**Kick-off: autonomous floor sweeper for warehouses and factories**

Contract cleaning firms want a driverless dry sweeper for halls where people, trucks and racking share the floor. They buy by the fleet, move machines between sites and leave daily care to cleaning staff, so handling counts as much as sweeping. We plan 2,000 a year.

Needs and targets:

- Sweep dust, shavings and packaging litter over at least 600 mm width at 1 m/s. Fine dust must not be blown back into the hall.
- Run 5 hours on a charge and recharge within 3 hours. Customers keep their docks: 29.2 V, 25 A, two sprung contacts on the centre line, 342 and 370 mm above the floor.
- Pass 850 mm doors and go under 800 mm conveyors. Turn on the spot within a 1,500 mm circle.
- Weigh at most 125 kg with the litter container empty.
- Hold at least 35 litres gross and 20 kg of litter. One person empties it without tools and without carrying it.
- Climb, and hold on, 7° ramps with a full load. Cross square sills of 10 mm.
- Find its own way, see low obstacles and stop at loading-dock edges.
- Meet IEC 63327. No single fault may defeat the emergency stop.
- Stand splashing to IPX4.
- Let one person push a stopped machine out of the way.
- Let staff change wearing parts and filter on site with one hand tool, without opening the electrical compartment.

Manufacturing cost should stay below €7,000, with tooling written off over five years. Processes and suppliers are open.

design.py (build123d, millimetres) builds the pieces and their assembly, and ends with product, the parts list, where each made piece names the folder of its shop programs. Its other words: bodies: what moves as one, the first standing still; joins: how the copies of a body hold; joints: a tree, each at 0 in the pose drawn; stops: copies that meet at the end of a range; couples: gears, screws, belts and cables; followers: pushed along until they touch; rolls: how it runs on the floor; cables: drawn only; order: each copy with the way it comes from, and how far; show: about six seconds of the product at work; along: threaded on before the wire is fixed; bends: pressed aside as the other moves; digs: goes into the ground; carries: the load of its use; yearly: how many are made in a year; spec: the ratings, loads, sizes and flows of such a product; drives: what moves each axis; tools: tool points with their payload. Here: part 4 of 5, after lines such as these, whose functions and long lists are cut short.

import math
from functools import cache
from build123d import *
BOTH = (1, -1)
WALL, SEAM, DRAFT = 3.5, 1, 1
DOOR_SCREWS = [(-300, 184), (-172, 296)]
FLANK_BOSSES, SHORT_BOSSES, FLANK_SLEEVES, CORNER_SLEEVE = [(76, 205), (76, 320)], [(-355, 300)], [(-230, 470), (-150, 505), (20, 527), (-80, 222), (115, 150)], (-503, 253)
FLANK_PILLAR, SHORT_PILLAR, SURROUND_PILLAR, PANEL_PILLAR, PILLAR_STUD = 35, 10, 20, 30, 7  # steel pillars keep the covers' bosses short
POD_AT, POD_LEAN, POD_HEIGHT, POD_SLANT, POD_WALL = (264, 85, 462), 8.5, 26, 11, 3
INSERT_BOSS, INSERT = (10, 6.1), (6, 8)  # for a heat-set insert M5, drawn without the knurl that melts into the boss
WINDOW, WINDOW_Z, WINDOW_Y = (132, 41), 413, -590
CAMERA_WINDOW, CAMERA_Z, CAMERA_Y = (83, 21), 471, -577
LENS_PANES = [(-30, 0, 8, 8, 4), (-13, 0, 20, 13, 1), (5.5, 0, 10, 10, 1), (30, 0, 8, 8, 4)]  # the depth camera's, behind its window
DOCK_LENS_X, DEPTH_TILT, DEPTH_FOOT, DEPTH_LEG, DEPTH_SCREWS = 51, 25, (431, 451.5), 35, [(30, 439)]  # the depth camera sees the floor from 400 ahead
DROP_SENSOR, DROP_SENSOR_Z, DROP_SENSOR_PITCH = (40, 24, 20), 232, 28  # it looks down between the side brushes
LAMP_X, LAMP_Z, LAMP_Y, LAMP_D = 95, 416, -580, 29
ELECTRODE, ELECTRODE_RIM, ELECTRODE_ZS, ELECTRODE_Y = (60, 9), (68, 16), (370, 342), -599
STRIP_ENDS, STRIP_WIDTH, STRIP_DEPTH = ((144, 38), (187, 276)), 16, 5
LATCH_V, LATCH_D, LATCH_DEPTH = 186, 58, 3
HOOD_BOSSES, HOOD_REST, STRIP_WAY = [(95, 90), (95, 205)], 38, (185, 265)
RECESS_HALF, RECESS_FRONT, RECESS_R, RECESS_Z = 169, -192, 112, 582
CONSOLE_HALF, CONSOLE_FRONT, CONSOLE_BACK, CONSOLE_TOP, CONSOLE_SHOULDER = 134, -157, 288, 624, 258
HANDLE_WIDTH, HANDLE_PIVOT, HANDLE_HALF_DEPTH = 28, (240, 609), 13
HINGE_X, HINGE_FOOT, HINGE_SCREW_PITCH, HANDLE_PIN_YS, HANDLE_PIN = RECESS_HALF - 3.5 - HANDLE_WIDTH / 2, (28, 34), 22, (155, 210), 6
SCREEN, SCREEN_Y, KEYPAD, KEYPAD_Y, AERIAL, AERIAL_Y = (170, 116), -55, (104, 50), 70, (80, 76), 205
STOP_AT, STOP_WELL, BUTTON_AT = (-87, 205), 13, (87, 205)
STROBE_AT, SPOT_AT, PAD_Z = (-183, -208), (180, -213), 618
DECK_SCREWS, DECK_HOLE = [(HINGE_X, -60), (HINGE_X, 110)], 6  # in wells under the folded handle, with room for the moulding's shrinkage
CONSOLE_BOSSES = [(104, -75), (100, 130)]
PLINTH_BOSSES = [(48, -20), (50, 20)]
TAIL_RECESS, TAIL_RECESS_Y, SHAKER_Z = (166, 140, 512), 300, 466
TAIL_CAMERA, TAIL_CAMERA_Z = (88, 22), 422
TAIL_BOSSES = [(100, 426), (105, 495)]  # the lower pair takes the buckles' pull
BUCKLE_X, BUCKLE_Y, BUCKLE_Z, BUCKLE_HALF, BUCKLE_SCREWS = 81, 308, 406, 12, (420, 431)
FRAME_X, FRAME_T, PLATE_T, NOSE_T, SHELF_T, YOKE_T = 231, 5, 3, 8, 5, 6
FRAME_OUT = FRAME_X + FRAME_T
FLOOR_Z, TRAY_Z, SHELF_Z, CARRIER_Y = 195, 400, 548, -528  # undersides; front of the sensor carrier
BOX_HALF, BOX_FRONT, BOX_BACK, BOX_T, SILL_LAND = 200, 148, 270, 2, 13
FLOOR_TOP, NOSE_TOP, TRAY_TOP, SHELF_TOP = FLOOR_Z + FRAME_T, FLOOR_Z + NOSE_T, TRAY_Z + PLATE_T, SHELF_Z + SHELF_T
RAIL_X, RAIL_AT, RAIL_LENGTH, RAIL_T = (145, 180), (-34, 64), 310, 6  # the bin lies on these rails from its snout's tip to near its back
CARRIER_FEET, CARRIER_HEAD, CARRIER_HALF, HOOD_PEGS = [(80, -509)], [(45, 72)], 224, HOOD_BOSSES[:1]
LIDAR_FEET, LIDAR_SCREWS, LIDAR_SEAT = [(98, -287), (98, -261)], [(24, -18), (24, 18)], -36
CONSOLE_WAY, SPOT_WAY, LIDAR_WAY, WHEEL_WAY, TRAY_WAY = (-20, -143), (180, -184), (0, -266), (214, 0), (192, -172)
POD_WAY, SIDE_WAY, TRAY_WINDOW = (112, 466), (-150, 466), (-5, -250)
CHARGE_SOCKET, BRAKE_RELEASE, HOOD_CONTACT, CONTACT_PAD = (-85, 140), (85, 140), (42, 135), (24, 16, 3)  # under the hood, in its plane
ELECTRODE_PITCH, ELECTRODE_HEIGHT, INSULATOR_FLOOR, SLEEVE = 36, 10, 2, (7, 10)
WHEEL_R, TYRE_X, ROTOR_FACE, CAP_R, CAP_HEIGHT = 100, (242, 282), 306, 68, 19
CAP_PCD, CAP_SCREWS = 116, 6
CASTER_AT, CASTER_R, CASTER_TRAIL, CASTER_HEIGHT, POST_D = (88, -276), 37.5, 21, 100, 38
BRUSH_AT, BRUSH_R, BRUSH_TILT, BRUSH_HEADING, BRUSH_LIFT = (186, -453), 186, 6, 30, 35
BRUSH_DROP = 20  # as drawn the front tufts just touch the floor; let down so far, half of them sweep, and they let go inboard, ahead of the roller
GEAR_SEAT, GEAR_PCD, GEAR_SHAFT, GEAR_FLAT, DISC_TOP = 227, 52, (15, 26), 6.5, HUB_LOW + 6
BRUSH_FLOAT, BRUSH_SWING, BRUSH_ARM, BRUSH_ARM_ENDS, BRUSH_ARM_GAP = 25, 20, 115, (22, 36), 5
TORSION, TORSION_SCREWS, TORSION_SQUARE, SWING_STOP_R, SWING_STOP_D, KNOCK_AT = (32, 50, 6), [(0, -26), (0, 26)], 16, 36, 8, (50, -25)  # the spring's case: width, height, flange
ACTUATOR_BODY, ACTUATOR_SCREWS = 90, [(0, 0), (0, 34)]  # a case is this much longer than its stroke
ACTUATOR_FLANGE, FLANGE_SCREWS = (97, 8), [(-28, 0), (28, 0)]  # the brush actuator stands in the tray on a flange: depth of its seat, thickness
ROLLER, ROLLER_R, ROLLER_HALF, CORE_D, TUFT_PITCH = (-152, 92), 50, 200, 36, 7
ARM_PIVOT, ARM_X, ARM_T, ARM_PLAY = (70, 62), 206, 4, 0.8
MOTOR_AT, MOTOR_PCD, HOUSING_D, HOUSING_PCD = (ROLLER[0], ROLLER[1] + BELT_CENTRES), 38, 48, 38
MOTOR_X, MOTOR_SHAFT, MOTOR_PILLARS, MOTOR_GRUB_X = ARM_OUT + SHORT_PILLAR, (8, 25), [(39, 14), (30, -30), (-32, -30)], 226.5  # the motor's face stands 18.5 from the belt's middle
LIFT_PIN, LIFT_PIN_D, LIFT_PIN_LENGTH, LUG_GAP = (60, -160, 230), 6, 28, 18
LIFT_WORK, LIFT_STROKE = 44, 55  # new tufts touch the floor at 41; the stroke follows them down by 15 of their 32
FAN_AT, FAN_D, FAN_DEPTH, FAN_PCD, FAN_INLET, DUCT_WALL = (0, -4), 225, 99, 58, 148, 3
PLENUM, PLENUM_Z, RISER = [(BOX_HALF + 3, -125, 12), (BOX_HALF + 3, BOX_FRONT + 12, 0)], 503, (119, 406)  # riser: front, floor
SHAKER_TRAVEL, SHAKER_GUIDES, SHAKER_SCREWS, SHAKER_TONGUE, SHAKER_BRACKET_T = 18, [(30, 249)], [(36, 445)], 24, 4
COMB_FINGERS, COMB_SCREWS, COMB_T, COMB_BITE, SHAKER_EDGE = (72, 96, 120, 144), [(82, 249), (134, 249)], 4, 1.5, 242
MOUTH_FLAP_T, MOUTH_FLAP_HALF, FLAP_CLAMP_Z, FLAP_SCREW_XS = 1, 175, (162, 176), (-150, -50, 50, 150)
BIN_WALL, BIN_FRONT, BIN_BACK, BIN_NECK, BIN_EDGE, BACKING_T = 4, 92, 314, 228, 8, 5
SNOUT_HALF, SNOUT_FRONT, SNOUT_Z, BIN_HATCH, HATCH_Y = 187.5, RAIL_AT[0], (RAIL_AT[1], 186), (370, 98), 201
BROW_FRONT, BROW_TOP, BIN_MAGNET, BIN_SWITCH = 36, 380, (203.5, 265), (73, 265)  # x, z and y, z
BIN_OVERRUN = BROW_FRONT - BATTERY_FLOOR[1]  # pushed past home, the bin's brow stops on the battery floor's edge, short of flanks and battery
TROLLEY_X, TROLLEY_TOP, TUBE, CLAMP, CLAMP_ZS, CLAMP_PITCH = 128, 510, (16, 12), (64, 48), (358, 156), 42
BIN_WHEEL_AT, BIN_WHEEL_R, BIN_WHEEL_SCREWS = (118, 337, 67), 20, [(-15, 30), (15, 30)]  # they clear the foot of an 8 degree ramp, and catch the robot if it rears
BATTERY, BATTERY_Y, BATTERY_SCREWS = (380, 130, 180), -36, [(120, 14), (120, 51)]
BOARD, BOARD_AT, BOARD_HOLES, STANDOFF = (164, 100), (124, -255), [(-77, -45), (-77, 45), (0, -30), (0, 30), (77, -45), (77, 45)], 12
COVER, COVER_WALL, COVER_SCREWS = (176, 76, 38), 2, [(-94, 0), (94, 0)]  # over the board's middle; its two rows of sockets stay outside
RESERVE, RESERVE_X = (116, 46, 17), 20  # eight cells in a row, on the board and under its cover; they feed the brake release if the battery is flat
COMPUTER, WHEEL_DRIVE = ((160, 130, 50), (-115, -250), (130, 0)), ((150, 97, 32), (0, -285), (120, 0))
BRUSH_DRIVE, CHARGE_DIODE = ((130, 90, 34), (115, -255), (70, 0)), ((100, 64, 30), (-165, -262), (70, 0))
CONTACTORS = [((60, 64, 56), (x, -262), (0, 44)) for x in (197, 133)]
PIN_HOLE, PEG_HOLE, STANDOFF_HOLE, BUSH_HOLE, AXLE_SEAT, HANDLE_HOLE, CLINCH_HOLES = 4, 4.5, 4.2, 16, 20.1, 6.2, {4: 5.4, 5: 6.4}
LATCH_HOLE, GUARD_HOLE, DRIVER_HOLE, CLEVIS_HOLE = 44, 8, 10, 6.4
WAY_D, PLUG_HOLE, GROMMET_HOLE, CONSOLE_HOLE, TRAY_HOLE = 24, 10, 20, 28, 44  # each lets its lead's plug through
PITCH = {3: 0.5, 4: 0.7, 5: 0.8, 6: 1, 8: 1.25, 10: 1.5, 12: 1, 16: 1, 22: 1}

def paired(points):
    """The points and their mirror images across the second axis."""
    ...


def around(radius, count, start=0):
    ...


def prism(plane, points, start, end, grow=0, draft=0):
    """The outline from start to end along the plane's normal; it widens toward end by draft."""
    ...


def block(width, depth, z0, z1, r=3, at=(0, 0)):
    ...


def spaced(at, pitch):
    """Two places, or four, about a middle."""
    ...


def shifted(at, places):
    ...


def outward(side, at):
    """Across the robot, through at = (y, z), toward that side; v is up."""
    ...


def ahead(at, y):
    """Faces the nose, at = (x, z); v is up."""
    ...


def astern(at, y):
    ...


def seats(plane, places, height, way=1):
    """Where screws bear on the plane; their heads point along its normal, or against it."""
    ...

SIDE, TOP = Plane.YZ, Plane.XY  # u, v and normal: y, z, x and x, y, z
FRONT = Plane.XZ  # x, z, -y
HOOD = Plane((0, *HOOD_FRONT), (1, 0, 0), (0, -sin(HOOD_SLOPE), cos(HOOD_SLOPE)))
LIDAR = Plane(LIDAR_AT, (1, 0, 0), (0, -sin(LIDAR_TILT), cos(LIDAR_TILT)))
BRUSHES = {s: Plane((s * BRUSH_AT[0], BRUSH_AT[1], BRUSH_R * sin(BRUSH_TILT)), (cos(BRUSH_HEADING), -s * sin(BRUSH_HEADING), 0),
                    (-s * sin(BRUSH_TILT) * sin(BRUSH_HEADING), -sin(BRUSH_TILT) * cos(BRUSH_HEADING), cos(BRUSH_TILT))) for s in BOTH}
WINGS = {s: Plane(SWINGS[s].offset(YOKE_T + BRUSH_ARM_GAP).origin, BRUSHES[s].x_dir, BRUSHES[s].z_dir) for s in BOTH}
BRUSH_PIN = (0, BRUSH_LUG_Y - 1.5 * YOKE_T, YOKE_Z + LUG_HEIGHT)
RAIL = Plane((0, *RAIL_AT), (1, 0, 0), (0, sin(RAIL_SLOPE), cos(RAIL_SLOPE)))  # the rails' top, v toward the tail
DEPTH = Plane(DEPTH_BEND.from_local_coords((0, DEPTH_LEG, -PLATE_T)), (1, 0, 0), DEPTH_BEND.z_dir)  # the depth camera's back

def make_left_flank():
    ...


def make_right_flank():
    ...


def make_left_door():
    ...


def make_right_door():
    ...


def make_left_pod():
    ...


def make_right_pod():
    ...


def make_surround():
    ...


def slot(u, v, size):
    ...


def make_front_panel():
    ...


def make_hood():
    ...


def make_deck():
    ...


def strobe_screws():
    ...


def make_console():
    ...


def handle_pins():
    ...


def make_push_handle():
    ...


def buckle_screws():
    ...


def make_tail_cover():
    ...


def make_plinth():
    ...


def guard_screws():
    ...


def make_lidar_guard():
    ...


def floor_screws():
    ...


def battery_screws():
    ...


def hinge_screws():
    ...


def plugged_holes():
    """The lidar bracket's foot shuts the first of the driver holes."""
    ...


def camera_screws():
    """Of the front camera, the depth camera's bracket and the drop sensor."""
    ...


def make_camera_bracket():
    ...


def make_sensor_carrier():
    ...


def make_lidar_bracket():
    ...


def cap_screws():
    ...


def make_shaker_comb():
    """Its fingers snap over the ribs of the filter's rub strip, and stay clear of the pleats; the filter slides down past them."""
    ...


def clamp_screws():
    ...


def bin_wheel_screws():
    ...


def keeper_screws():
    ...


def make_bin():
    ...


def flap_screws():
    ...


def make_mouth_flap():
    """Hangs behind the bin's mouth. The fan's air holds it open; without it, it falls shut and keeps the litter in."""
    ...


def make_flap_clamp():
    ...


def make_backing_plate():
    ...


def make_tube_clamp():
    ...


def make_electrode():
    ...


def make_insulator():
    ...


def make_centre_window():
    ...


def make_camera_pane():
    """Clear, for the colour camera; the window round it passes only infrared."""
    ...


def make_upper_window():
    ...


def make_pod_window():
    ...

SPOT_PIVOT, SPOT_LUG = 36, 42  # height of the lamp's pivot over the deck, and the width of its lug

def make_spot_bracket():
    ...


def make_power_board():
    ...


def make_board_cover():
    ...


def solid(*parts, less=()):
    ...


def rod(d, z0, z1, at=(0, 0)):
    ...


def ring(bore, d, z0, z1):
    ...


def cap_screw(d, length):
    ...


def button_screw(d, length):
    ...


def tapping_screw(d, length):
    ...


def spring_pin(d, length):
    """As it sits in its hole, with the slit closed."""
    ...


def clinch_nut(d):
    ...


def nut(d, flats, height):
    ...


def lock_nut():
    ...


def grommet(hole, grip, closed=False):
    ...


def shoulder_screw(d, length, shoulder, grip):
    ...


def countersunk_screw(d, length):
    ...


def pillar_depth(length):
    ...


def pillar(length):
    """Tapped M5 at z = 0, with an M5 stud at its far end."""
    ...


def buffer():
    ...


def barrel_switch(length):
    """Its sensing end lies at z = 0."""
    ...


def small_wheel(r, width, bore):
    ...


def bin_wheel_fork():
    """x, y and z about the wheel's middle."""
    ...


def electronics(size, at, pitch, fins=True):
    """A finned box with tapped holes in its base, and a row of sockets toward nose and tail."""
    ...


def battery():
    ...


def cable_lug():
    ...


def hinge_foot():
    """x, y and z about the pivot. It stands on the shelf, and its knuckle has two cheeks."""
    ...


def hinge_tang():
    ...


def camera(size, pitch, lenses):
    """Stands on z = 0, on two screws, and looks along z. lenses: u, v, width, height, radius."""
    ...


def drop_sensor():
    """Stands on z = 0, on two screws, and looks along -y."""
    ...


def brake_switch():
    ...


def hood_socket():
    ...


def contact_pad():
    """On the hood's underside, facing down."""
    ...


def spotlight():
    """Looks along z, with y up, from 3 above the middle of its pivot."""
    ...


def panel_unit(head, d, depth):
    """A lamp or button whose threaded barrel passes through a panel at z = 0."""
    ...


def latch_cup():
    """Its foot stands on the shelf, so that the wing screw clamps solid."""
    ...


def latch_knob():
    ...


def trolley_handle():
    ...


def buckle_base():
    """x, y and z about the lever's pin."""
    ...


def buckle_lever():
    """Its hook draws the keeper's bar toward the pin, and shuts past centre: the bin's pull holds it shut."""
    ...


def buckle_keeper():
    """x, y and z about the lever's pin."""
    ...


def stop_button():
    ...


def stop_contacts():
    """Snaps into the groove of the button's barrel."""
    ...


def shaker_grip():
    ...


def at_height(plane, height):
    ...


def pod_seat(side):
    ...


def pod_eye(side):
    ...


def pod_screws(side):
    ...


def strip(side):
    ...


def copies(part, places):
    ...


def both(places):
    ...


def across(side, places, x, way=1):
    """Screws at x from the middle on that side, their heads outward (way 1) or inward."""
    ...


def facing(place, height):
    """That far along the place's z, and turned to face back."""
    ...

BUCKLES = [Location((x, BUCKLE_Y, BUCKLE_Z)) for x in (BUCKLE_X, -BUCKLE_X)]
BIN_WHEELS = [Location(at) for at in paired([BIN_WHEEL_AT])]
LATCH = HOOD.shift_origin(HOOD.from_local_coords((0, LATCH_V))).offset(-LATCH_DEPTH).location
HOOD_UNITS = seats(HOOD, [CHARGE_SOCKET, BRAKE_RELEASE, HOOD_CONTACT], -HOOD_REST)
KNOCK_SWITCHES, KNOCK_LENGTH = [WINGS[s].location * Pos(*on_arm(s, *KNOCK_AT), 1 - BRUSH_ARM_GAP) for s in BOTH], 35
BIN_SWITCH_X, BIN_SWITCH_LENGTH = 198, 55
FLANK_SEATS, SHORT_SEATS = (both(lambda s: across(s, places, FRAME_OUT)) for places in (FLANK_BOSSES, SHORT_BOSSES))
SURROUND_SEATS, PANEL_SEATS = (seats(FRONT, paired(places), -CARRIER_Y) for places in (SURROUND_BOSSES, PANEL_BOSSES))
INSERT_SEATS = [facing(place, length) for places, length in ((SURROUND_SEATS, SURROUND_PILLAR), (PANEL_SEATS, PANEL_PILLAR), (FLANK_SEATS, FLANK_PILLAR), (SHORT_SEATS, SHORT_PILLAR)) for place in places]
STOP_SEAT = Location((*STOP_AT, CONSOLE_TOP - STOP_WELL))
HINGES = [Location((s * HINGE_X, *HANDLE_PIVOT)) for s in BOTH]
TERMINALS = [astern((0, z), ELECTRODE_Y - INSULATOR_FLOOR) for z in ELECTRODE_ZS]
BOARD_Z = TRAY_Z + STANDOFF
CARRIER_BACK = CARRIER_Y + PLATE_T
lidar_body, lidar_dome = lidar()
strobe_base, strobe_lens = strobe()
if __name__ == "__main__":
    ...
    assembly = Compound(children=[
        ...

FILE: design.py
        *copies(make_shaker_comb(), [Pos(0, 0, SHAKER_Z + 1), facing(Rot(0, 0, 180), SHAKER_Z + 1 + COMB_T)]),  # Shaker comb
        *copies(button_screw(4, 8), seats(TOP, paired(COMB_SCREWS), SHAKER_Z + 1 + COMB_T)),  # Comb screw
        *copies(shoulder_screw(4, 4, 6, 3.5), seats(TOP, paired(SHAKER_GUIDES), SHAKER_Z - 2)),  # Shaker guide
        Location((0, 322, SHAKER_Z)) * shaker_grip(),  # Shaker grip-1
        # Electrics
        Location((0, BATTERY_Y, FLOOR_TOP)) * battery(),  # Battery-1
        *copies(button_screw(6, 12), seats(TOP, battery_screws(), FLOOR_Z, -1)),  # Battery screw
        Location((*COMPUTER[1], TRAY_TOP)) * electronics(*COMPUTER),  # Computer-1
        Location((*WHEEL_DRIVE[1], NOSE_TOP)) * electronics(*WHEEL_DRIVE),  # Wheel drive-1
        Location((*BRUSH_DRIVE[1], TRAY_Z), (0, 180, 0)) * electronics(*BRUSH_DRIVE),  # Brush drive-1
        *copies(electronics(*CONTACTORS[0], False), [Location((*at, NOSE_TOP)) for _, at, _ in CONTACTORS]),  # Contactor
        Location((*CHARGE_DIODE[1], NOSE_TOP)) * electronics(*CHARGE_DIODE),  # Charge diode-1

        HOOD_UNITS[0] * panel_unit([(14, 0), (14, 9), (9, 9), (9, -10), (0, -10)], 22, 32),  # Charge socket-1
        HOOD_UNITS[1] * brake_switch(),  # Brake release-1
        HOOD_UNITS[2] * hood_socket(),  # Hood socket-1
        HOOD_UNITS[2] * Pos(0, 0, -SHELF_T - 3) * nut(16, 19, 3),  # Socket nut-1
        at_height(outward(1, BIN_SWITCH), BIN_SWITCH_X) * barrel_switch(BIN_SWITCH_LENGTH),  # Bin switch-1
        *copies(nut(22, 26, 4), [place * Pos(0, 0, -SHELF_T - 4) for place in HOOD_UNITS[:2]]),  # Shelf nut
        *copies(cap_screw(5, 12), [*seats(TOP, spaced(*COMPUTER[1:]), TRAY_Z, -1), *seats(TOP, spaced(*BRUSH_DRIVE[1:]), TRAY_TOP)]),  # Box screw
        *copies(cap_screw(5, 16), seats(TOP, floor_screws(), FLOOR_Z, -1)),  # Floor screw
        *copies(solid(ring(3, 4.2, 0, STANDOFF)), seats(TOP, shifted(BOARD_AT, BOARD_HOLES), TRAY_Z)),  # Standoff
        Location((*BOARD_AT, BOARD_Z)) * make_power_board(),  # Power board-1
        Location((BOARD_AT[0] + RESERVE_X, BOARD_AT[1], BOARD_Z + 1.6)) * solid(block(*RESERVE[:2], 0, RESERVE[2])),  # Reserve battery-1
        *copies(cap_screw(3, 8), seats(TOP, shifted(BOARD_AT, BOARD_HOLES), BOARD_Z + 1.6)),  # Board screw
        Location((*BOARD_AT, TRAY_TOP)) * make_board_cover(),  # Board cover-1
        *copies(button_screw(4, 6), seats(TOP, shifted(BOARD_AT, COVER_SCREWS), TRAY_TOP + COVER_WALL)),  # Cover screw
        *copies(grommet(WAY_D, FRAME_T), seats(TOP, paired([WHEEL_WAY]), FLOOR_Z)),  # Floor grommet
        *copies(grommet(GROMMET_HOLE, SHELF_T), seats(TOP, [STROBE_AT, SPOT_WAY, LIDAR_WAY], SHELF_Z)),  # Shelf grommet
        Location((*CONSOLE_WAY, SHELF_Z)) * grommet(CONSOLE_HOLE, SHELF_T),  # Console grommet-1
        *copies(grommet(DRIVER_HOLE, SHELF_T, closed=True), seats(TOP, plugged_holes(), SHELF_Z)),  # Blanking plug
        Location((*TRAY_WAY, TRAY_Z)) * grommet(TRAY_HOLE, PLATE_T),  # Tray grommet-1
        astern((0, DEPTH.origin.Z), CARRIER_Y).location * grommet(GROMMET_HOLE, PLATE_T),  # Carrier grommet-1
        *copies(grommet(WAY_D, FRAME_T), both(lambda s: across(s, [SIDE_WAY], FRAME_X))),  # Side grommet
        # Nose
        Location() * make_sensor_carrier(),  # Sensor carrier-1
        *copies(cap_screw(5, 8), seats(HOOD, paired(CARRIER_HEAD), PLATE_T - HOOD_REST)),  # Carrier screw
        *copies(clinch_nut(5), seats(TOP, paired(CARRIER_FEET), NOSE_TOP + PLATE_T)),  # Carrier nut
        Location() * make_surround(),  # Surround-1
        *copies(solid(ring(5, INSERT[0], -INSERT[1], 0)), INSERT_SEATS),  # Boss insert
        *copies(pillar(SURROUND_PILLAR), SURROUND_SEATS),  # Surround pillar
        *copies(button_screw(5, 10), [facing(place, -PLATE_T) for place in SURROUND_SEATS]),  # Surround screw
        Location() * make_front_panel(),  # Front panel-1
        *copies(pillar(PANEL_PILLAR), PANEL_SEATS),  # Panel pillar
        *copies(button_screw(5, 10), [facing(place, -PLATE_T) for place in PANEL_SEATS]),  # Panel screw
        ahead((0, WINDOW_Z), WINDOW_Y).location * make_centre_window(),  # Centre window-1
        ahead((0, WINDOW_Z), WINDOW_Y).location * make_camera_pane(),  # Camera pane-1
        ahead((0, CAMERA_Z), CAMERA_Y).location * make_upper_window(),  # Upper window-1
        ahead((0, WINDOW_Z), CARRIER_Y).location * camera((112, 28, 60), 80, [(x, 0, 9, 9, 4.5) for x in (-DOCK_LENS_X, 0, DOCK_LENS_X)]),  # Front camera-1
        Location() * make_camera_bracket(),  # Camera bracket-1
        DEPTH.location * camera((90, 22, 25), 45, LENS_PANES),  # Depth camera-1
        ahead((0, DROP_SENSOR_Z), CARRIER_Y).location * drop_sensor(),  # Drop sensor-1
        *copies(cap_screw(4, 10), [*seats(FRONT, camera_screws(), -CARRIER_BACK, -1), *seats(DEPTH, spaced((0, 0), (45, 0)), -PLATE_T, -1)]),  # Camera screw
        *copies(panel_unit([(LAMP_D / 2, 0), (LAMP_D / 2, 2), (12, 2.5), (8, 5.5, 6), (0, 6.5)], 22, 30), [ahead(at, LAMP_Y).location for at in paired([(LAMP_X, LAMP_Z)])]),  # Fill light
        *copies(nut(22, 26, 4), [astern(at, LAMP_Y + WALL).location for at in paired([(LAMP_X, LAMP_Z)])]),  # Lamp nut
        *copies(make_insulator(), [ahead((0, z), ELECTRODE_Y).location for z in ELECTRODE_ZS]),  # Insulator
        *copies(make_electrode(), [ahead((0, z), ELECTRODE_Y - INSULATOR_FLOOR).location for z in ELECTRODE_ZS]),  # Electrode
        *copies(cap_screw(3, 10), seats(FRONT, paired([(ELECTRODE_PITCH / 2, z) for z in ELECTRODE_ZS]), -ELECTRODE_Y - WALL, -1)),  # Electrode screw
        *copies(solid(ring(4.3, SLEEVE[0], 0, SLEEVE[1])), [plane.location for plane in TERMINALS]),  # Terminal sleeve
        *copies(cable_lug(), [at_height(plane, SLEEVE[1]) * Rot(0, 0, 180) for plane in TERMINALS]),  # Cable lug
        *copies(cap_screw(4, 16), [at_height(plane, SLEEVE[1] + 1) for plane in TERMINALS]),  # Terminal screw
        # Flanks and tail
        Location() * make_left_flank(),  # Left flank-1
        Location() * make_right_flank(),  # Right flank-1
        *copies(pillar(FLANK_PILLAR), FLANK_SEATS),  # Flank pillar
        *copies(pillar(SHORT_PILLAR), SHORT_SEATS),  # Short pillar
        *copies(button_screw(5, 10), [facing(place, -FRAME_T) for place in FLANK_SEATS + SHORT_SEATS]),  # Flank screw
        *copies(buffer(), both(lambda s: [*across(s, FLANK_SLEEVES, FRAME_OUT), *across(s, [CORNER_SLEEVE], CARRIER_HALF + 2 * PLATE_T)])),  # Flank buffer
        pod_seat(1).location * make_left_pod(),  # Left pod-1
        pod_seat(-1).location * make_right_pod(),  # Right pod-1
        *copies(tapping_screw(4.8, 16), both(pod_screws)),  # Pod screw
        *copies(make_pod_window(), [pod_eye(s) for s in BOTH]),  # Pod window
        *copies(solid(block(56, 10, -9, 0, 2)), [pod_eye(s) * Pos(0, 0, -POD_WALL) for s in BOTH]),  # Side camera
        Location() * make_left_door(),  # Left door-1
        Location() * make_right_door(),  # Right door-1
        *copies(button_screw(5, 10), both(lambda s: across(s, DOOR_SCREWS, FRAME_OUT + WALL))),  # Door screw
        Location() * make_tail_cover(),  # Tail cover-1
        *copies(tapping_screw(4.8, 16), seats(FRONT, paired(TAIL_BOSSES), BOX_T - BOX_BACK)),  # Tail screw
        astern((0, TAIL_CAMERA_Z), TAIL_RECESS_Y + 12).location * solid(prism(TOP, slot(0, 0, TAIL_CAMERA), 0, 1.5), prism(TOP, slot(0, 0, (76, 11)), -18, 0)),  # Tail camera-1
        *copies(buckle_base(), BUCKLES),  # Buckle base
        *copies(buckle_lever(), BUCKLES),  # Buckle lever
        *copies(tapping_screw(4.2, 16), seats(FRONT, buckle_screws(), -TAIL_RECESS_Y - 2.5, -1)),  # Buckle screw
        # Top
        Location() * make_lidar_bracket(),  # Lidar bracket-1
        *copies(cap_screw(5, 8), seats(TOP, paired(LIDAR_FEET), SHELF_TOP + BOX_T)),  # Bracket screw
        LIDAR.location * lidar_body,  # Lidar-1
        LIDAR.location * lidar_dome,  # Lidar dome-1
        *copies(cap_screw(3, 8), seats(LIDAR, paired(LIDAR_SCREWS), LIDAR_SEAT - BOX_T, -1)),  # Lidar screw
        LIDAR.location * make_plinth(),  # Plinth-1
        *copies(cap_screw(4, 10), seats(LIDAR, paired(PLINTH_BOSSES), LIDAR_SEAT - BOX_T, -1)),  # Plinth screw
        LIDAR.location * make_lidar_guard(),  # Lidar guard-1
        *copies(tapping_screw(2.9, 9.5), seats(LIDAR, guard_screws(), -3, -1)),  # Guard screw
        Location() * make_deck(),  # Deck-1
        *copies(button_screw(5, 10), seats(TOP, paired(DECK_SCREWS), SHELF_TOP + WALL)),  # Deck screw
        Location() * make_console(),  # Console-1
        *copies(tapping_screw(6.3, 19), seats(TOP, paired(CONSOLE_BOSSES), RECESS_Z - WALL, -1)),  # Console screw
        Location((0, SCREEN_Y, CONSOLE_TOP - 3)) * solid(block(*SCREEN, 0, 2.8, 5), block(SCREEN[0] - 16, SCREEN[1] - 16, -14, 0)),  # Screen-1
        Location((0, KEYPAD_Y, CONSOLE_TOP - 3)) * solid(prism(TOP, slot(0, 0, KEYPAD), 0, 2.8)),  # Keypad-1
        Location((0, AERIAL_Y, CONSOLE_TOP - 3)) * solid(block(*AERIAL, 0, 2.8, 24)),  # Aerial-1
        STOP_SEAT * stop_button(),  # Stop button-1
        STOP_SEAT * stop_contacts(),  # Stop contacts-1
        STOP_SEAT * Pos(0, 0, -WALL - 4) * nut(22, 26, 4),  # Stop nut-1
        Location((*BUTTON_AT, CONSOLE_TOP)) * panel_unit([(9, 0), (8.5, 1.5), (0, 1.5)], 16, 22),  # Power button-1
        Location((*BUTTON_AT, CONSOLE_TOP - WALL - 3)) * nut(16, 19, 3),  # Button nut-1
        Location() * make_push_handle(),  # Push handle-1
        *copies(hinge_foot(), HINGES),  # Hinge foot
        *copies(hinge_tang(), HINGES),  # Hinge tang
        *copies(spring_pin(HANDLE_PIN, HANDLE_WIDTH), both(lambda s: across(s, handle_pins(), HINGE_X - HANDLE_WIDTH / 2))),  # Handle pin
        *copies(button_screw(6, 16), seats(TOP, hinge_screws(), SHELF_Z, -1)),  # Hinge screw
        Location((*STROBE_AT, PAD_Z)) * strobe_base,  # Strobe base-1
        Location((*STROBE_AT, PAD_Z)) * strobe_lens,  # Strobe lens-1
        *copies(cap_screw(5, 10), seats(TOP, strobe_screws(), PAD_Z - WALL, -1)),  # Strobe screw
        Location((*SPOT_AT, PAD_Z)) * make_spot_bracket(),  # Spot bracket-1
        Location((*SPOT_AT, PAD_Z + BOX_T)) * button_screw(5, 12),  # Spot foot screw-1
        Location((*SPOT_AT, PAD_Z - WALL), (180, 0, 0)) * lock_nut(),  # Spot nut-1
        ahead((SPOT_AT[0], PAD_Z + SPOT_PIVOT + 3), SPOT_AT[1]).location * spotlight(),  # Spotlight-1
        *copies(button_screw(5, 10), [Pos(SPOT_AT[0], 0) * place for place in both(lambda s: across(s, [(SPOT_AT[1], PAD_Z + SPOT_PIVOT)], SPOT_LUG / 2 + BOX_T))]),  # Spot screw
        Location() * make_hood(),  # Hood-1
        at_height(HOOD, -STRIP_DEPTH) * strip(1),  # Left light strip-1
        at_height(HOOD, -STRIP_DEPTH) * strip(-1),  # Right light strip-1
        contact_pad().location * solid(block(*CONTACT_PAD[:2], 0, CONTACT_PAD[2])),  # Contact pad-1
        LATCH * latch_cup(),  # Latch cup-1
        LATCH * latch_knob(),  # Latch knob-1
        *copies(spring_pin(PEG_HOLE, 12), seats(HOOD, paired(HOOD_PEGS), -HOOD_REST - SHELF_T)),  # Hood peg
        # Bin
        Location() * make_bin(),  # Bin-1
        astern((0, 0), SNOUT_FRONT + BIN_WALL).location * make_mouth_flap(),  # Mouth flap-1
        astern((0, 0), SNOUT_FRONT + BIN_WALL + MOUTH_FLAP_T).location * make_flap_clamp(),  # Flap clamp-1
        *copies(countersunk_screw(4, 10), seats(FRONT, flap_screws(), -SNOUT_FRONT)),  # Flap screw
        ahead(BIN_MAGNET, BIN_FRONT).location * solid(rod(16, 0, 5), rod(5, -12, 0)),  # Bin magnet-1
        astern(BIN_MAGNET, BIN_FRONT + BIN_WALL).location * lock_nut(),  # Magnet nut-1
        *copies(make_backing_plate(), [ahead((0, 0), BIN_BACK - BIN_WALL).location, astern((0, 0), BIN_BACK - BIN_WALL - BACKING_T).location]),  # Backing plate
        Location((0, BIN_BACK, 0)) * trolley_handle(),  # Trolley handle-1
        *copies(make_tube_clamp(), [astern((s * TROLLEY_X, z), BIN_BACK).location for s in BOTH for z in CLAMP_ZS]),  # Tube clamp
        *copies(button_screw(5, 25), seats(FRONT, clamp_screws(), -BIN_BACK - TUBE[1] - 3, -1)),  # Clamp screw
        *copies(bin_wheel_fork(), BIN_WHEELS),  # Bin wheel fork
        *copies(small_wheel(BIN_WHEEL_R, 18, 6.1), [place * SIDE.location for place in BIN_WHEELS]),  # Bin wheel
        *copies(button_screw(5, 12), seats(FRONT, bin_wheel_screws(), -BIN_BACK - 2.5, -1)),  # Fork screw
        *copies(buckle_keeper(), BUCKLES),  # Buckle keeper
        *copies(button_screw(5, 12), seats(FRONT, keeper_screws(), -BIN_BACK - 2, -1)),  # Keeper screw
    ])


# ======== Product ========
def made(material, finish, *names, **more):
    return {name: {"folder": name.lower().replace(" ", "_"), "material": material, "finish": finish, **more} for name in names}


def standard(size, *names, finish="zinc steel"):
    return {name: {"bought": size, "finish": finish} for name in names}


def unit(name, finish, grams, material="steel", *threads, **more):
    return {"bought": name, "finish": finish, "grams": grams, "material": material, **({"threads": [t for group in threads for t in group]} if threads else {}), **more}


def thread(d, places, z0, z1, male=False):
    return [{"male": male, "d": d, "pitch": PITCH[d], "from": [*at, z0], "to": [*at, z1]} for at in places]


def cross_thread(d, start, end):
    return [{"male": False, "d": d, "pitch": PITCH[d], "from": start, "to": end}]


def each(name, *numbers):
    """Copies 1 to n, or first to last."""
    return [f"{name}-{k}" for k in range(numbers[0] if len(numbers) > 1 else 1, numbers[-1] + 1)]


def one(*names):
    return [f"{name}-1" for name in names]


def put(names, way=None, travel=60, **more):
    return {"put": [names] if isinstance(names, str) else names, **({"from": list(way), "travel": travel} if way else {}), **more}


def group(name, steps, way=None, travel=60, **more):
    return [{"group": name, "steps": steps}, put("@" + name, way, travel, **more)]


def joint(name, kind, on, moves, at, axis, **more):
    return {"name": name, "type": kind, "on": on, "moves": moves, "at": list(at), "axis": list(axis), **more}


GREY, SLATE, PEARL, BLACK, POWDER = "#808386 plastic", "#4b505c plastic", "#9a9eac paint", "#1c1c1e plastic", "#2b2c2f paint"
HUB_MOTOR = "hub servo motor 8 inch, 24 V 250 W, 9 Nm, with encoder, solid tyre, and a spring-applied 12 Nm brake, coil 24 V 8 W"
CASTER, BIN_CASTER = "swivel caster 75 x 25, M10 stem, 80 kg", "fixed caster 40 x 18"
GEARMOTOR, BELT_MOTOR = "brushless motor 24 V 40 W with 25:1 gear head and Hall sensors", "brushless motor 57 mm, 24 V 150 W, 3000 rpm, shaft 8 x 25, with Hall sensors"
ACTUATORS = [f"linear actuator 24 V 20 W, 400 N, stroke {stroke}, {end} end, with end switches and encoder" for stroke, end in ((LIFT_STROKE, "eye"), (BRUSH_DROP + BRUSH_LIFT, "fork"))]
TORSION_SPRING = "flanged rubber torsion spring 18 x 50, 34 Nm at 30 degrees"
BRUSH, FAN = "side brush 375, nylon tufts in a PP disc with a steel ring", "backward-curved centrifugal fan 225 with brushless motor, 24 V 150 W, 2900 rpm"
LIDAR_UNIT, STROBE, BUCKLE, HOOD_LATCH = "3D lidar, 40 beams, 12 V 7 W", "blue LED strobe, 24 V 4 W", "over-centre hook latch with spring catch", "recessed hood latch with captive M5 wing screw"
BALL_BEARING, HINGE = "sealed ball bearing 6001-2RS", "steel folding hinge 50 Nm, which locks when open, with release button"
MIDDLE = [(0, 0)]
UP, DOWN, LEFT, RIGHT, NOSE, TAIL = (0, 0, 1), (0, 0, -1), (1, 0, 0), (-1, 0, 0), (0, -1, 0), (0, 1, 0)
SIDES = ((1, 1, "left", LEFT, RIGHT), (2, -1, "right", RIGHT, LEFT))  # copy number, sign, name, outward, inward
HANDLE_OPEN, BUCKLE_OPEN, ARM_SWING = 105, 100, 15
INSERTS = {"Surround": range(1, 5), "Front panel": range(5, 11), "Left flank": (11, 12, 15), "Right flank": (13, 14, 16)}

# All metric screws come with a thread-locking patch.
pieces = {
    **made("mild steel S235", POWDER, "Side frame", "Nose floor", "Battery floor", "Tray", "Shelf", "Tie bar", "Cradle", "Mouth plate", "Filter sill", "Filter box", "Filter wall",
           "Drive arm", "Idler arm", "Shroud", "Lift lug", "Lip bar", "Idler plate", "Brush yoke", "Sensor carrier", "Spot bracket", "Bin rail", "Throat plate", "Ramp cheek", "Brush arm"),
    **made("mild steel S235", "zinc steel", "Lidar bracket", "Axle block", "Axle clamp", "Lip clamp", "Shaker bracket", "Shaker", "Backing plate", "Motor plate", "Camera bracket", "Flap clamp"),
    **made("free-cutting steel 11SMnPb30", "zinc steel", "Pivot pin"),
    **made("stainless steel 303", "stainless steel", "Drive shaft", "Idler shaft"),
    **made("hardened shaft steel", "chrome", "Guide rod"),
    **made("aluminium 6061-T6", "#1c1c1e paint", "Caster post", "Spindle"),
    **made("aluminium 6061-T6", "aluminium", "Bearing housing"),
    **made("aluminium A380", "#6f7480 paint", "Plinth", "Lidar guard"),
    **made("brass C360", "nickel", "Electrode"),
    **made("ABS", GREY, "Left flank", "Right flank", "Left door", "Right door", "Tail cover"),
    **made("ABS", SLATE, "Surround", "Hood", "Deck", "Console", "Left pod", "Right pod"),
    **made("ABS", PEARL, "Front panel"),
    **made("ABS", "#a5a7aa plastic", "Hub cap"),
    **made("ABS", BLACK, "Plenum", "Fan housing", "Belt guard"),
    **made("ABS V0", BLACK, "Board cover"),
    **made("PA6-GF30", BLACK, "Brush hub", "Insulator"),
    **made("PA6-GF30", "#3c3d3f plastic", "Push handle", "Tube clamp"),
    **made("HDPE", GREY, "Bin"),
    **made("acrylic", "#303032 plastic", "Centre window", "Pod window"),
    **made("acrylic", "clear", "Upper window", "Camera pane"),
    **made("rubber EPDM", "black rubber", "Floor lip", "Side skirt", "Top flap", "Mouth flap", "Shaker comb", flexible=True),
    **made("foam", "black foam", "Mouth seal", "Hatch seal"),
    **made("FR4", "green", "Power board"),
    **standard("ISO4762 M3x8", "Board screw", "Lidar screw"),
    **standard("ISO4762 M3x10", "Electrode screw"),
    **standard("ISO4762 M4x8", "Idler screw"),
    **standard("ISO4762 M4x10", "Fan motor screw", "Camera screw", "Plinth screw", "Roller motor screw"),
    **standard("ISO4762 M4x12", "Bush screw", "Hub screw"),
    **standard("ISO4762 M4x16", "Terminal screw"),
    **standard("ISO4762 M5x8", "Bracket screw", "Carrier screw"),
    **standard("ISO4762 M5x10", "Actuator screw", "Strobe screw"),
    **standard("ISO4762 M5x12", "Gearmotor screw", "Box screw"),
    **standard("ISO4762 M5x16", "Floor screw"),
    **standard("ISO4762 M6x12", "Torsion screw"),
    **standard("ISO4762 M6x16", "Guide screw"),
    **standard("ISO4762 M6x20", "Block screw"),
    **standard("ISO4762 M6x30", "Axle screw"),
    **standard("ISO4762 M10x25", "Post screw"),
    **standard("ISO7380 M4x6", "Belt guard screw", "Cover screw"),
    **standard("ISO7380 M4x8", "Shaker screw", "Comb screw"),
    **standard("ISO7380 M5x12", "Lip screw"),
    **standard("ISO7380 M4x16", "Housing screw"),
    **standard("ISO7380 M4x20", "Cap screw"),
    **standard("ISO7380 M5x8", "Motor plate screw", "Skirt screw"),
    **standard("ISO7380 M5x10", "Surround screw", "Panel screw", "Flank screw"),
    **standard("ISO7380 M5x10", "Door screw", "Deck screw", "Spot screw", "Idler end screw", finish="blackened steel"),
    **standard("ISO7380 M5x12", "Spot foot screw", "Fork screw", "Keeper screw", finish="blackened steel"),
    **standard("ISO7380 M5x25", "Clamp screw", finish="blackened steel"),
    **standard("ISO7380 M6x12", "Battery screw"),
    **standard("ISO7380 M6x16", "Hinge screw"),
    **standard("ISO7380 M8x16", "Pivot screw"),
    **standard("ISO7380 M8x20", "Arm screw"),
    **standard("ISO10642 M4x10", "Flap screw"),
    **standard("ISO4026 M4x6", "Pulley set screw"),
    **standard("ISO4026 M6x8", "Spindle set screw", finish="blackened steel"),
    **standard("TAPPING 2.9x9.5", "Guard screw"),
    **standard("TAPPING 4.2x16", "Buckle screw", finish="blackened steel"),
    **standard("TAPPING 4.8x16", "Pod screw", "Tail screw", "Fan screw", "Plenum screw"),
    **standard("TAPPING 6.3x19", "Console screw"),
    **standard("ISO7040 M5", "Spot nut", "Magnet nut"),
    **standard("ISO4035 M12x1", "Switch nut"),
    "Boss insert": unit("heat-set insert M5 x 8, body 6, knurl 6.5", "brass", 0.6, "brass", thread(5, MIDDLE, 0, -INSERT[1])),
    **standard("CLINCH M4", "Shaker nut"),
    **standard("CLINCH M5", "Carrier nut", "Filter nut"),
    **standard("DIN6799 5", "Clevis clip", finish="blackened steel"),
    **standard("MAGNET 15x4", "Magnet", finish="nickel"),
    **standard("STANDOFF M3x12", "Standoff"),
    "Wheel stator": unit(HUB_MOTOR, "steel", 2700),
    "Wheel rotor": unit(HUB_MOTOR, "#2b2c2f paint", 1500, "aluminium", thread(4, cap_screws(), ROTOR_FACE, ROTOR_FACE - 12)),
    "Tyre": unit(HUB_MOTOR, "black rubber", 600, "polyurethane"),
    "Caster stem": unit(CASTER, "blackened steel", 90, "steel", thread(10, MIDDLE, CASTER_HEIGHT, CASTER_HEIGHT + 20, True)),
    "Caster fork": unit(CASTER, "blackened steel", 170),
    "Caster wheel": unit(CASTER, BLACK, 120, "polyurethane"),
    "Inner ring": unit(BALL_BEARING, "steel", 9),
    "Outer ring": unit(BALL_BEARING, "steel", 13),
    "Pivot bush": unit("flanged sintered bronze bush 12 x 16 x 5", "bronze", 4, "bronze"),
    "Idler washer": unit("wide washer ISO 7093 5.3 x 15 x 1.2", "zinc steel", 1.5),
    "Arm washer": unit("wide washer ISO 7093 8.4 x 24 x 2", "zinc steel", 6),
    **{f"{name} pillar": unit(f"hexagon pillar M5 x {length}, male and female", "zinc steel", round(0.43 * length), "steel", thread(5, MIDDLE, 0, pillar_depth(length)), thread(5, MIDDLE, length, length + PILLAR_STUD, True))
       for name, length in (("Flank", FLANK_PILLAR), ("Short", SHORT_PILLAR), ("Motor", SHORT_PILLAR), ("Surround", SURROUND_PILLAR), ("Panel", PANEL_PILLAR))},
    "Flank buffer": unit("rubber buffer 20 x 10 with an M5 stud", "black rubber", 7, "rubber", thread(5, MIDDLE, 0, -FRAME_T, True)),
    "Hood peg": unit("spring pin ISO 8752 4.5 x 12", "steel", 1),
    "Pulley pin": unit("spring pin ISO 8752 4 x 24", "steel", 1.5),
    "Dog pin": unit("spring pin ISO 8752 4 x 30", "steel", 2),
    "Handle pin": unit("spring pin ISO 8752 6 x 28", "blackened steel", 4),
    "Lift pin": unit("spring pin ISO 8752 6 x 28", "blackened steel", 4),
    "Clevis pin": unit("clevis pin 6 x 19, grooved", "zinc steel", 5),
    "Hinge foot": unit(HINGE, "#3c3d3f paint", 260, "steel", thread(6, spaced((0, 0), (0, HINGE_SCREW_PITCH)), SHELF_TOP - HANDLE_PIVOT[1], SHELF_TOP - HANDLE_PIVOT[1] + 14)),
    "Hinge tang": unit(HINGE, "#3c3d3f paint", 240),
    "Terminal sleeve": unit("brass spacer 4.3 x 7 x 10", "brass", 2, "brass"),
    "Cable lug": unit("angled cable lug 6 mm2, M4", "tin", 3, "copper"),
    **{f"{name} grommet": unit(f"rubber grommet, hole {hole}, plate {t}", "black rubber", round(hole / 10), "rubber")
       for name, hole, t in (("Floor", WAY_D, FRAME_T), ("Shelf", GROMMET_HOLE, SHELF_T), ("Console", CONSOLE_HOLE, SHELF_T), ("Tray", TRAY_HOLE, PLATE_T), ("Side", WAY_D, FRAME_T),
                             ("Carrier", GROMMET_HOLE, PLATE_T))},
    "Blanking plug": unit(f"rubber blanking plug (closed grommet), hole {DRIVER_HOLE}, plate {SHELF_T}", "black rubber", 1, "rubber"),
    "Roller": unit("roller brush 400 x 100, nylon tufts in a PP core", BLACK, 600, "PP"),
    "Roller pulley": unit("toothed pulley HTD 3M-15 without flanges, 48 teeth, bore 12", "aluminium", 85, "aluminium"),
    "Motor pulley": unit("toothed pulley HTD 3M-15, 16 teeth, bore 8", "aluminium", 15, "aluminium", cross_thread(4, [-9.5, 0, MOTOR_GRUB_X], [-4, 0, MOTOR_GRUB_X])),
    "Belt": unit("toothed belt HTD 330-3M-15", "black rubber", 15, "rubber"),
    "Roller motor": unit(BELT_MOTOR, POWDER, 950, "steel", thread(4, around(MOTOR_PCD / 2, 4, 45), 0, 9)),
    "Roller motor shaft": unit(BELT_MOTOR, "steel", 350),
    "Roller actuator": unit(ACTUATORS[0], "aluminium", 750, "aluminium", thread(5, ACTUATOR_SCREWS, 0, -10)),
    "Roller actuator rod": unit(ACTUATORS[0], "steel", 120),
    "Brush actuator": unit(ACTUATORS[1], "aluminium", 780, "aluminium", thread(5, FLANGE_SCREWS, -ACTUATOR_FLANGE[0], ACTUATOR_FLANGE[1] - ACTUATOR_FLANGE[0])),
    "Brush actuator rod": unit(ACTUATORS[1], "steel", 130),
    "Linear bush": unit("flanged linear ball bushing LMK12LUU", "steel", 100),
    "Torsion spring": unit(TORSION_SPRING, POWDER, 220),
    "Torsion core": unit(TORSION_SPRING, "zinc steel", 160, "steel", thread(8, MIDDLE, 0.5 - 2 * YOKE_T - BRUSH_ARM_GAP, 20.5 - 2 * YOKE_T - BRUSH_ARM_GAP)),
    "Swing stop": unit("shoulder screw 8 x 12, M6", "steel", 10, "steel", thread(6, MIDDLE, 0, -9, True)),

    "Knock switch": unit("inductive proximity switch M12, 24 V, range 2", "nickel", 25, "brass", thread(12, MIDDLE, 1, KNOCK_LENGTH - 5, True)),
    "Bin switch": unit("reed safety switch M12, 24 V 0.5 A", "nickel", 30, "brass", thread(12, MIDDLE, 1, BIN_SWITCH_LENGTH - 5, True)),
    "Bin magnet": unit("pot magnet 16 x 5 with an M5 stud", "nickel", 9, "steel", thread(5, MIDDLE, 0, -12, True)),
    "Gearmotor": unit(GEARMOTOR, POWDER, 1300, "steel", thread(5, around(GEAR_PCD / 2, 4, 45), 0, 9)),
    "Gearmotor shaft": unit(GEARMOTOR, "steel", 300),
    "Side brush": unit(BRUSH, "#19191a plastic", 350, "nylon bristles", flexible=True),
    "Brush disc": unit(BRUSH, BLACK, 350, "PP"),
    "Brush ring": unit(BRUSH, "zinc steel", 110),
    "Fan motor": unit(FAN, POWDER, 900, "aluminium", thread(4, around(FAN_PCD / 2, 4, 45), 0, 8)),
    "Impeller": unit(FAN, BLACK, 800, "PA6"),
    "Filter": unit("pleated filter cartridge H13, 3 m2, with gasket and a ribbed PP rub strip", "#e8e6de felt", 1300, "felt"),
    "Filter screw": unit("knurled thumb screw M5 x 12 with a 76 shank", BLACK, 55, "steel", thread(5, MIDDLE, 0, -12, True)),
    "Shaker guide": unit("shoulder screw 6 x 3.5, M4", "steel", 3, "steel", thread(4, MIDDLE, 0, -4, True)),
    "Shaker grip": unit("push-on rubber lever grip for 24 x 3 strip", "black rubber", 6, "rubber"),
    "Battery": unit("LiFePO4 battery 25.6 V 60 Ah with protection board, thermistor, charge counter and CAN, 50 A main fuse and 10 A auxiliary fuse", "#23262b paint", 15000, "steel", thread(6, paired(BATTERY_SCREWS), 0, 10)),
    "Reserve battery": unit("LiFePO4 pack 25.6 V 0.4 Ah, eight cells 14430 in a row, with protection board", BLACK, 150),
    "Computer": unit("navigation computer 24 V 25 W with inertial sensor, Wi-Fi, 4G and outputs of 12 V and 5 V", "aluminium", 1300, "aluminium", thread(5, spaced((0, 0), COMPUTER[2]), 0, 11)),
    "Wheel drive": unit("two-channel servo drive 24 V, 2 x 30 A, with enable input and CAN", POWDER, 450, "aluminium", thread(5, spaced((0, 0), WHEEL_DRIVE[2]), 0, 11)),
    "Brush drive": unit("six-channel motor drive 24 V, 40 A, with enable input, switch inputs and CAN", POWDER, 450, "aluminium", thread(5, spaced((0, 0), BRUSH_DRIVE[2]), 0, 11)),
    "Contactor": unit("DC contactor 100 A with mirror contact, coil 24 V 3 W", BLACK, 350, "PBT", thread(5, spaced((0, 0), CONTACTORS[0][2]), 0, 11)),
    "Charge diode": unit("ideal-diode module with two inputs, 60 V 40 A", POWDER, 200, "aluminium", thread(5, spaced((0, 0), CHARGE_DIODE[2]), 0, 11)),
    "Charge socket": unit("keyed two-pole charging socket M22, 60 V 30 A, with a contact that the plug opens", BLACK, 40, "PA6", thread(22, MIDDLE, 0, -32, True)),
    "Brake release": unit("rotary switch M22, two NO contacts and one NC, 24 V 3 A", "#e0a81c plastic", 45, "PA6", thread(22, MIDDLE, 0, -32, True)),
    "Hood socket": unit("spring-pin socket M16, two poles, 24 V 2 A", BLACK, 15, "PA6", thread(16, MIDDLE, 0, -32, True)),
    "Contact pad": unit("self-adhesive contact pad, two poles, 24 V 2 A", BLACK, 3, "PA6"),
    "Socket nut": unit("lock nut M16 x 1", "nickel", 3, "brass", thread(16, MIDDLE, 0, 3)),
    "Shelf nut": unit("lock nut M22 x 1", BLACK, 3, "PA6", thread(22, MIDDLE, 0, 4)),
    "Front camera": unit("colour camera with infrared dock sensor, 5 V 2 W", BLACK, 180, "aluminium", thread(4, spaced((0, 0), (80, 0)), 0, 9)),
    "Depth camera": unit("depth camera, 5 V 3 W", BLACK, 120, "aluminium", thread(4, spaced((0, 0), (45, 0)), 0, 9)),
    "Drop sensor": unit("time-of-flight drop sensor, 5 V 0.5 W", BLACK, 25, "aluminium", thread(4, spaced((0, 0), (DROP_SENSOR_PITCH, 0)), 0, 9)),
    "Side camera": unit("depth camera module, 5 V 1 W", BLACK, 15, "aluminium"),
    "Tail camera": unit("depth camera module with window, 5 V 1 W", "#303032 plastic", 40, "PC"),
    "Fill light": unit("white LED fill light M22, 24 V 3 W", "#3a3a3c plastic", 35, "PC", thread(22, MIDDLE, 0, -30, True)),
    "Lamp nut": unit("lock nut M22 x 1", BLACK, 3, "PA6", thread(22, MIDDLE, 0, 4)),
    "Stop nut": unit("lock nut M22 x 1", BLACK, 3, "PA6", thread(22, MIDDLE, 0, 4)),
    "Button nut": unit("lock nut M16 x 1", "nickel", 3, "brass", thread(16, MIDDLE, 0, 3)),
    "Stop button": unit("emergency stop button 22 mm, 24 V 3 A", "#e0241c plastic", 35, "PC", thread(22, MIDDLE, 0, -15, True)),
    "Stop contacts": unit("snap-on contact block for a 22 mm stop button, two NC contacts, 24 V 3 A", BLACK, 30, "PA6"),
    "Power button": unit("push button 16 mm, 24 V 2 A", "blackened steel", 15, "steel", thread(16, MIDDLE, 0, -22, True)),
    "Screen": unit("touch screen 7 inch, 12 V 4 W", "#151517 plastic", 280, "glass"),
    "Keypad": unit("self-adhesive membrane keypad with speaker, 5 V 1 W", BLACK, 30, "PC"),
    "Aerial": unit("self-adhesive 4G and Wi-Fi antenna", BLACK, 30, "PC"),
    "Lidar": unit(LIDAR_UNIT, "#8a8d92 paint", 240, "aluminium", thread(3, paired(LIDAR_SCREWS), LIDAR_SEAT, LIDAR_SEAT + 7)),
    "Lidar dome": unit(LIDAR_UNIT, "#3f86d8 plastic", 25, "PC"),
    "Strobe base": unit(STROBE, BLACK, 80, "ABS", thread(5, spaced((0, 0), (40, 0)), 0, 9)),
    "Strobe lens": unit(STROBE, "#2450d0 plastic", 40, "PC"),
    "Spotlight": unit("twin-lens LED spotlight, blue, 24 V 8 W", "#4a4a4c paint", 320, "aluminium", *(cross_thread(5, [s * SPOT_LUG / 2, -3, 0], [s * 10, -3, 0]) for s in BOTH)),
    "Left light strip": unit("self-adhesive LED light bar, left, 24 V 2 W", "#2a2b2e plastic", 15, "PC"),
    "Right light strip": unit("self-adhesive LED light bar, right, 24 V 2 W", "#2a2b2e plastic", 15, "PC"),
    "Latch cup": unit(HOOD_LATCH, "#2c2c2e plastic", 25, "PA6"),
    "Latch knob": unit(HOOD_LATCH, BLACK, 15, "steel", thread(5, MIDDLE, -22, LATCH_DEPTH - HOOD_REST - 7, True)),
    "Buckle base": unit(BUCKLE, "#3c3d3f plastic", 25, "PA6"),
    "Buckle lever": unit(BUCKLE, "#3c3d3f plastic", 35, "PA6"),
    "Buckle keeper": unit("keeper with a 6 mm bar, for a hook latch 24 wide", "blackened steel", 35),
    "Trolley handle": unit("telescopic trolley handle, 256 between its tubes", "#3c3d3f paint", 450, "aluminium"),
    "Bin wheel fork": unit(BIN_CASTER, "blackened steel", 70),
    "Bin wheel": unit(BIN_CASTER, "#3c3d3f plastic", 25, "PA6"),
}

bodies = {
    "frame": one("Side frame"),
    **{f"{side} wheel": [f"Wheel rotor-{k}", f"Tyre-{k}", f"Hub cap-{k}", *each("Cap screw", CAP_SCREWS * (k - 1) + 1, CAP_SCREWS * k)] for k, _, side, *_ in SIDES},
    **{f"{side} caster": [f"Caster fork-{k}"] for k, _, side, *_ in SIDES},
    **{f"{side} caster wheel": [f"Caster wheel-{k}"] for k, _, side, *_ in SIDES},
    "carriage": [*one("Drive arm", "Idler arm", "Shroud", "Lip bar", "Floor lip", "Lip clamp", "Top flap", "Idler plate", "Roller motor", "Belt", "Belt guard"), *each("Belt guard screw", 2), *each("Lip screw", 5), *each("Pivot bush", 2),
                 *each("Lift lug", 2), *each("Ramp cheek", 2), *each("Idler screw", 2), *each("Side skirt", 2), *each("Skirt screw", 4), *each("Bearing housing", 2), *each("Housing screw", 6), *each("Outer ring", 4), *each("Roller motor screw", 4),
                 "Motor plate-1", *each("Motor pillar", 3), *each("Motor plate screw", 3)],
    "roller": [*one("Roller", "Drive shaft", "Idler shaft", "Idler washer", "Idler end screw", "Roller pulley", "Pulley pin"), *each("Dog pin", 2), *each("Inner ring", 4)],
    "roller rotor": one("Roller motor shaft", "Motor pulley", "Pulley set screw"),
    "lift rod": one("Roller actuator rod", "Lift pin"),
    "brush rod": one("Brush actuator rod", "Clevis pin", "Clevis clip"),
    "yoke": ["Brush yoke-1", *each("Linear bush", 2), *each("Bush screw", 4), *each("Torsion spring", 2), *each("Torsion screw", 4), *each("Knock switch", 2), *each("Switch nut", 2)],
    **{f"{side} brush arm": [*(f"{name}-{k}" for name in ("Brush arm", "Torsion core", "Arm washer", "Arm screw", "Swing stop", "Gearmotor")), *each("Gearmotor screw", 4 * k - 3, 4 * k)] for k, _, side, *_ in SIDES},
    **{f"{side} brush": [*(f"{name}-{k}" for name in ("Gearmotor shaft", "Spindle", "Spindle set screw", "Brush hub", "Brush ring", "Brush disc", "Side brush")), *each("Hub screw", 3 * k - 2, 3 * k), *each("Magnet", 3 * k - 2, 3 * k)]
       for k, _, side, *_ in SIDES},
    "impeller": one("Impeller"),
    "shaker": [*one("Shaker", "Shaker grip"), *each("Shaker comb", 2), *each("Comb screw", 4)],
    "handle": [*one("Push handle"), *each("Hinge tang", 2), *each("Handle pin", 4)],
    **{f"{side} buckle": [f"Buckle lever-{k}"] for k, _, side, *_ in SIDES},
    "bin": [*one("Bin", "Trolley handle", "Mouth flap", "Flap clamp", "Bin magnet", "Magnet nut"), *each("Flap screw", 4), *each("Backing plate", 2), *each("Tube clamp", 4), *each("Clamp screw", 8),
            *each("Bin wheel fork", 2), *each("Fork screw", 4), *each("Buckle keeper", 2), *each("Keeper screw", 4)],
    **{f"{side} bin wheel": [f"Bin wheel-{k}"] for k, _, side, *_ in SIDES},
}

joins = [
    # MAG stitch welds; the cross plates stand on tabs in the side frames
    *[[f"{plate}-1", frame, "weld"] for plate in ("Nose floor", "Battery floor", "Tray", "Shelf", "Filter sill", "Tie bar") for frame in each("Side frame", 2)],
    *[[f"{piece}-{k}", plate, "weld"] for k in (1, 2) for piece, plate in (("Bin rail", f"Side frame-{k}"), ("Bin rail", "Mouth plate-1"), ("Lift lug", "Shroud-1"), ("Ramp cheek", "Lip bar-1"))],
    *[[*one(a, b), "weld"] for a, b in (("Cradle", "Battery floor"), ("Mouth plate", "Cradle"), ("Mouth plate", "Battery floor"), ("Throat plate", "Battery floor"),
                                        ("Shroud", "Drive arm"), ("Shroud", "Idler arm"), ("Lip bar", "Drive arm"), ("Lip bar", "Idler arm"))],
    # continuous MAG welds, leak-tested: these seams part dirty air from clean
    *[[*one(a, b), "weld"] for a, b in (("Filter wall", "Shelf"), ("Filter wall", "Filter box"), ("Filter wall", "Filter sill"), ("Filter box", "Shelf"), ("Filter box", "Filter sill"))],
    ["Camera pane-1", "Centre window-1", "glue"],  # acrylic cement
    *[["Plenum-1", plate, "glue"] for plate in one("Shelf", "Filter wall")],  # a bead of sealant
    # acrylic foam tape or self-adhesive backing
    *[[*one(a, b), "glue"] for a, b in (("Mouth seal", "Mouth plate"), ("Hatch seal", "Filter sill"), ("Top flap", "Shroud"), ("Centre window", "Front panel"), ("Upper window", "Front panel"), ("Tail camera", "Tail cover"),
                                        ("Screen", "Console"), ("Keypad", "Console"), ("Aerial", "Console"), ("Left light strip", "Hood"), ("Right light strip", "Hood"), ("Latch cup", "Hood"), ("Contact pad", "Hood"), ("Reserve battery", "Power board"))],
    *[[f"{name}-{k}", f"{side.title()} pod-1", "glue"] for k, _, side, *_ in SIDES for name in ("Pod window", "Side camera")],
    *[[magnet, f"Brush hub-{1 + k // 3}", "glue"] for k, magnet in enumerate(each("Magnet", 6))],
    *[[magnet, f"Brush ring-{1 + k // 3}", "magnet"] for k, magnet in enumerate(each("Magnet", 6))],
    *[[f"Outer ring-{k}", f"Bearing housing-{(k + 1) // 2}", "press"] for k in range(1, 5)],
    *[[f"Inner ring-{k}", shaft, "press"] for k, shaft in enumerate(one("Drive shaft", "Drive shaft", "Idler shaft", "Idler shaft"), 1)],
    ["Pivot bush-1", "Idler arm-1", "press"], ["Pivot bush-2", "Drive arm-1", "press"],
    ["Dog pin-1", "Drive shaft-1", "press"], ["Dog pin-2", "Idler shaft-1", "press"], ["Pulley pin-1", "Drive shaft-1", "press"], ["Shaker grip-1", "Shaker-1", "press"],
    ["Lift pin-1", "Roller actuator rod-1", "press"], ["Clevis clip-1", "Clevis pin-1", "snap"], ["Stop contacts-1", "Stop button-1", "snap"],
    *[[f"Handle pin-{k}", f"Hinge tang-{(k + 1) // 2}", "press"] for k in range(1, 5)],
    *[[pin, "Shelf-1", "press"] for pin in each("Hood peg", 2)],
    *[[f"Flank buffer-{n}", f"{side.title()} flank-1", "press"] for k, _, side, *_ in SIDES for n in range(6 * k - 5, 6 * k + 1)],
    *[[f"Boss insert-{n}", f"{cover}-1", "press"] for cover, numbers in INSERTS.items() for n in numbers],  # heat-set
    # self-clinching: the sheet flows into their grooves
    *[[copy, plate, "press"] for name, count, plate in (("Standoff", 6, "Tray-1"), ("Shaker nut", 2, "Filter box-1"), ("Filter nut", 2, "Filter wall-1"), ("Carrier nut", 2, "Sensor carrier-1")) for copy in each(name, count)],
]

joints = [
    *[joint(f"{side} wheel", "hinge", "frame", f"{side} wheel", (s * sum(TYRE_X) / 2, 0, WHEEL_R), LEFT) for _, s, side, *_ in SIDES],
    *[joint(f"{side} caster", "hinge", "frame", f"{side} caster", (s * CASTER_AT[0], CASTER_AT[1], CASTER_HEIGHT - 10), UP) for _, s, side, *_ in SIDES],
    *[joint(f"{side} caster wheel", "hinge", f"{side} caster", f"{side} caster wheel", (s * CASTER_AT[0], CASTER_AT[1] + CASTER_TRAIL, CASTER_R), LEFT) for _, s, side, *_ in SIDES],
    joint("brush lift", "slide", "frame", "brush rod", BRUSH_PIN, UP, range=[-BRUSH_DROP, BRUSH_LIFT]),
    joint("brush float", "slide", "brush rod", "yoke", BRUSH_PIN, UP, range=[0, BRUSH_FLOAT]),
    *[joint(f"{side} brush arm", "hinge", "yoke", f"{side} brush arm", WINGS[s].offset(YOKE_T + TORSION[1] / 2).origin, WINGS[s].z_dir * s, range=[0, BRUSH_SWING], holds_by=[f"Torsion spring-{k}", f"Torsion core-{k}"])
      for k, s, side, *_ in SIDES],
    *[joint(f"{side} brush", "hinge", f"{side} brush arm", f"{side} brush", BRUSHES[s].from_local_coords((0, 0, GEAR_SEAT + 20)), BRUSHES[s].z_dir * -s) for _, s, side, *_ in SIDES],
    joint("roller lift", "slide", "frame", "lift rod", LIFT_PIN, DOWN, range=[0, LIFT_STROKE]),
    joint("roller arms", "hinge", "frame", "carriage", (0, *ARM_PIVOT), LEFT, range=[0, ARM_SWING]),
    joint("roller motor", "hinge", "carriage", "roller rotor", (-ARM_X, *MOTOR_AT), LEFT),
    joint("roller", "hinge", "carriage", "roller", (0, *ROLLER), LEFT),
    joint("fan", "hinge", "frame", "impeller", (*FAN_AT, PLENUM_Z - FAN_DEPTH / 2), DOWN),
    joint("shaker", "slide", "frame", "shaker", (0, SHAKER_GUIDES[0][1], SHAKER_Z), LEFT, range=[-SHAKER_TRAVEL, SHAKER_TRAVEL], holds_by="hand"),
    joint("push handle", "hinge", "frame", "handle", (0, *HANDLE_PIVOT), RIGHT, range=[0, HANDLE_OPEN], holds_by=one("Hinge foot", "Hinge tang")),
    *[joint(f"{side} buckle", "hinge", "frame", f"{side} buckle", (s * BUCKLE_X, BUCKLE_Y, BUCKLE_Z), LEFT, range=[0, BUCKLE_OPEN], holds_by=[f"Buckle base-{k}", f"Buckle lever-{k}"]) for k, s, side, *_ in SIDES],
    # after 70 the bin is clear of its hatch seal; from 100 on its back is let down on its wheels, while its snout stays on the rails
    joint("bin", "slide", "frame", "bin", RAIL.from_local_coords((0, RAIL_LENGTH / 2)), RAIL.y_dir, range=[-BIN_OVERRUN, 200], comes_out=True, after={"left buckle": BUCKLE_OPEN, "right buckle": BUCKLE_OPEN}, holds_by=one("Buckle lever", "Buckle keeper")),
    *[joint(f"{side} bin wheel", "hinge", "bin", f"{side} bin wheel", (s * BIN_WHEEL_AT[0], *BIN_WHEEL_AT[1:]), LEFT) for _, s, side, *_ in SIDES],
]

HOOD_UP, LIDAR_UP, LIDAR_DOWN = tuple(HOOD.z_dir), tuple(LIDAR.z_dir), tuple(-LIDAR.z_dir)


def bearing_steps(k, way, back):
    """The housing with its two bearings, on the drive arm (1) or the idler plate (2)."""
    rings = [[f"Inner ring-{n}", f"Outer ring-{n}"] for n in (2 * k, 2 * k - 1)]
    return [*group(f"bearings {k}", [put(f"Bearing housing-{k}"), *(put(pair, back, 30) for pair in rings)], way, 40), put(each("Housing screw", 3 * k - 2, 3 * k), back, 30),
            put(f"Side skirt-{k}", way, 30), put(each("Skirt screw", 2 * k - 1, 2 * k), way, 20)]


def inserts(cover):
    return [f"Boss insert-{n}" for n in INSERTS[cover]]


def brush_steps(k, s):
    """The arm is wound back against its spring while its stop is screwed in."""
    up, down = tuple(BRUSHES[s].z_dir), tuple(-BRUSHES[s].z_dir)
    return [put([f"Torsion spring-{k}", f"Torsion core-{k}"], up), put(each("Torsion screw", 2 * k - 1, 2 * k), up, 20),
            put(f"Brush arm-{k}", down, 20), put(f"Arm washer-{k}", down, 20), put(f"Arm screw-{k}", down, 30), put(f"Swing stop-{k}", up, 30), put(f"Knock switch-{k}", up, 30), put(f"Switch nut-{k}", up, 40),
            put([f"Gearmotor-{k}", f"Gearmotor shaft-{k}"], up), put(each("Gearmotor screw", 4 * k - 3, 4 * k), down, 20), put(f"Spindle-{k}", down, 40), put(f"Spindle set screw-{k}", tuple(BRUSHES[s].x_dir), 20)]


def hub_steps(k, s):
    down = tuple(-BRUSHES[s].z_dir)
    return [*group(f"hub {k}", [put(f"Brush hub-{k}"), put(each("Magnet", 3 * k - 2, 3 * k), down, 30)], down, 40), put(each("Hub screw", 3 * k - 2, 3 * k), down, 30)]
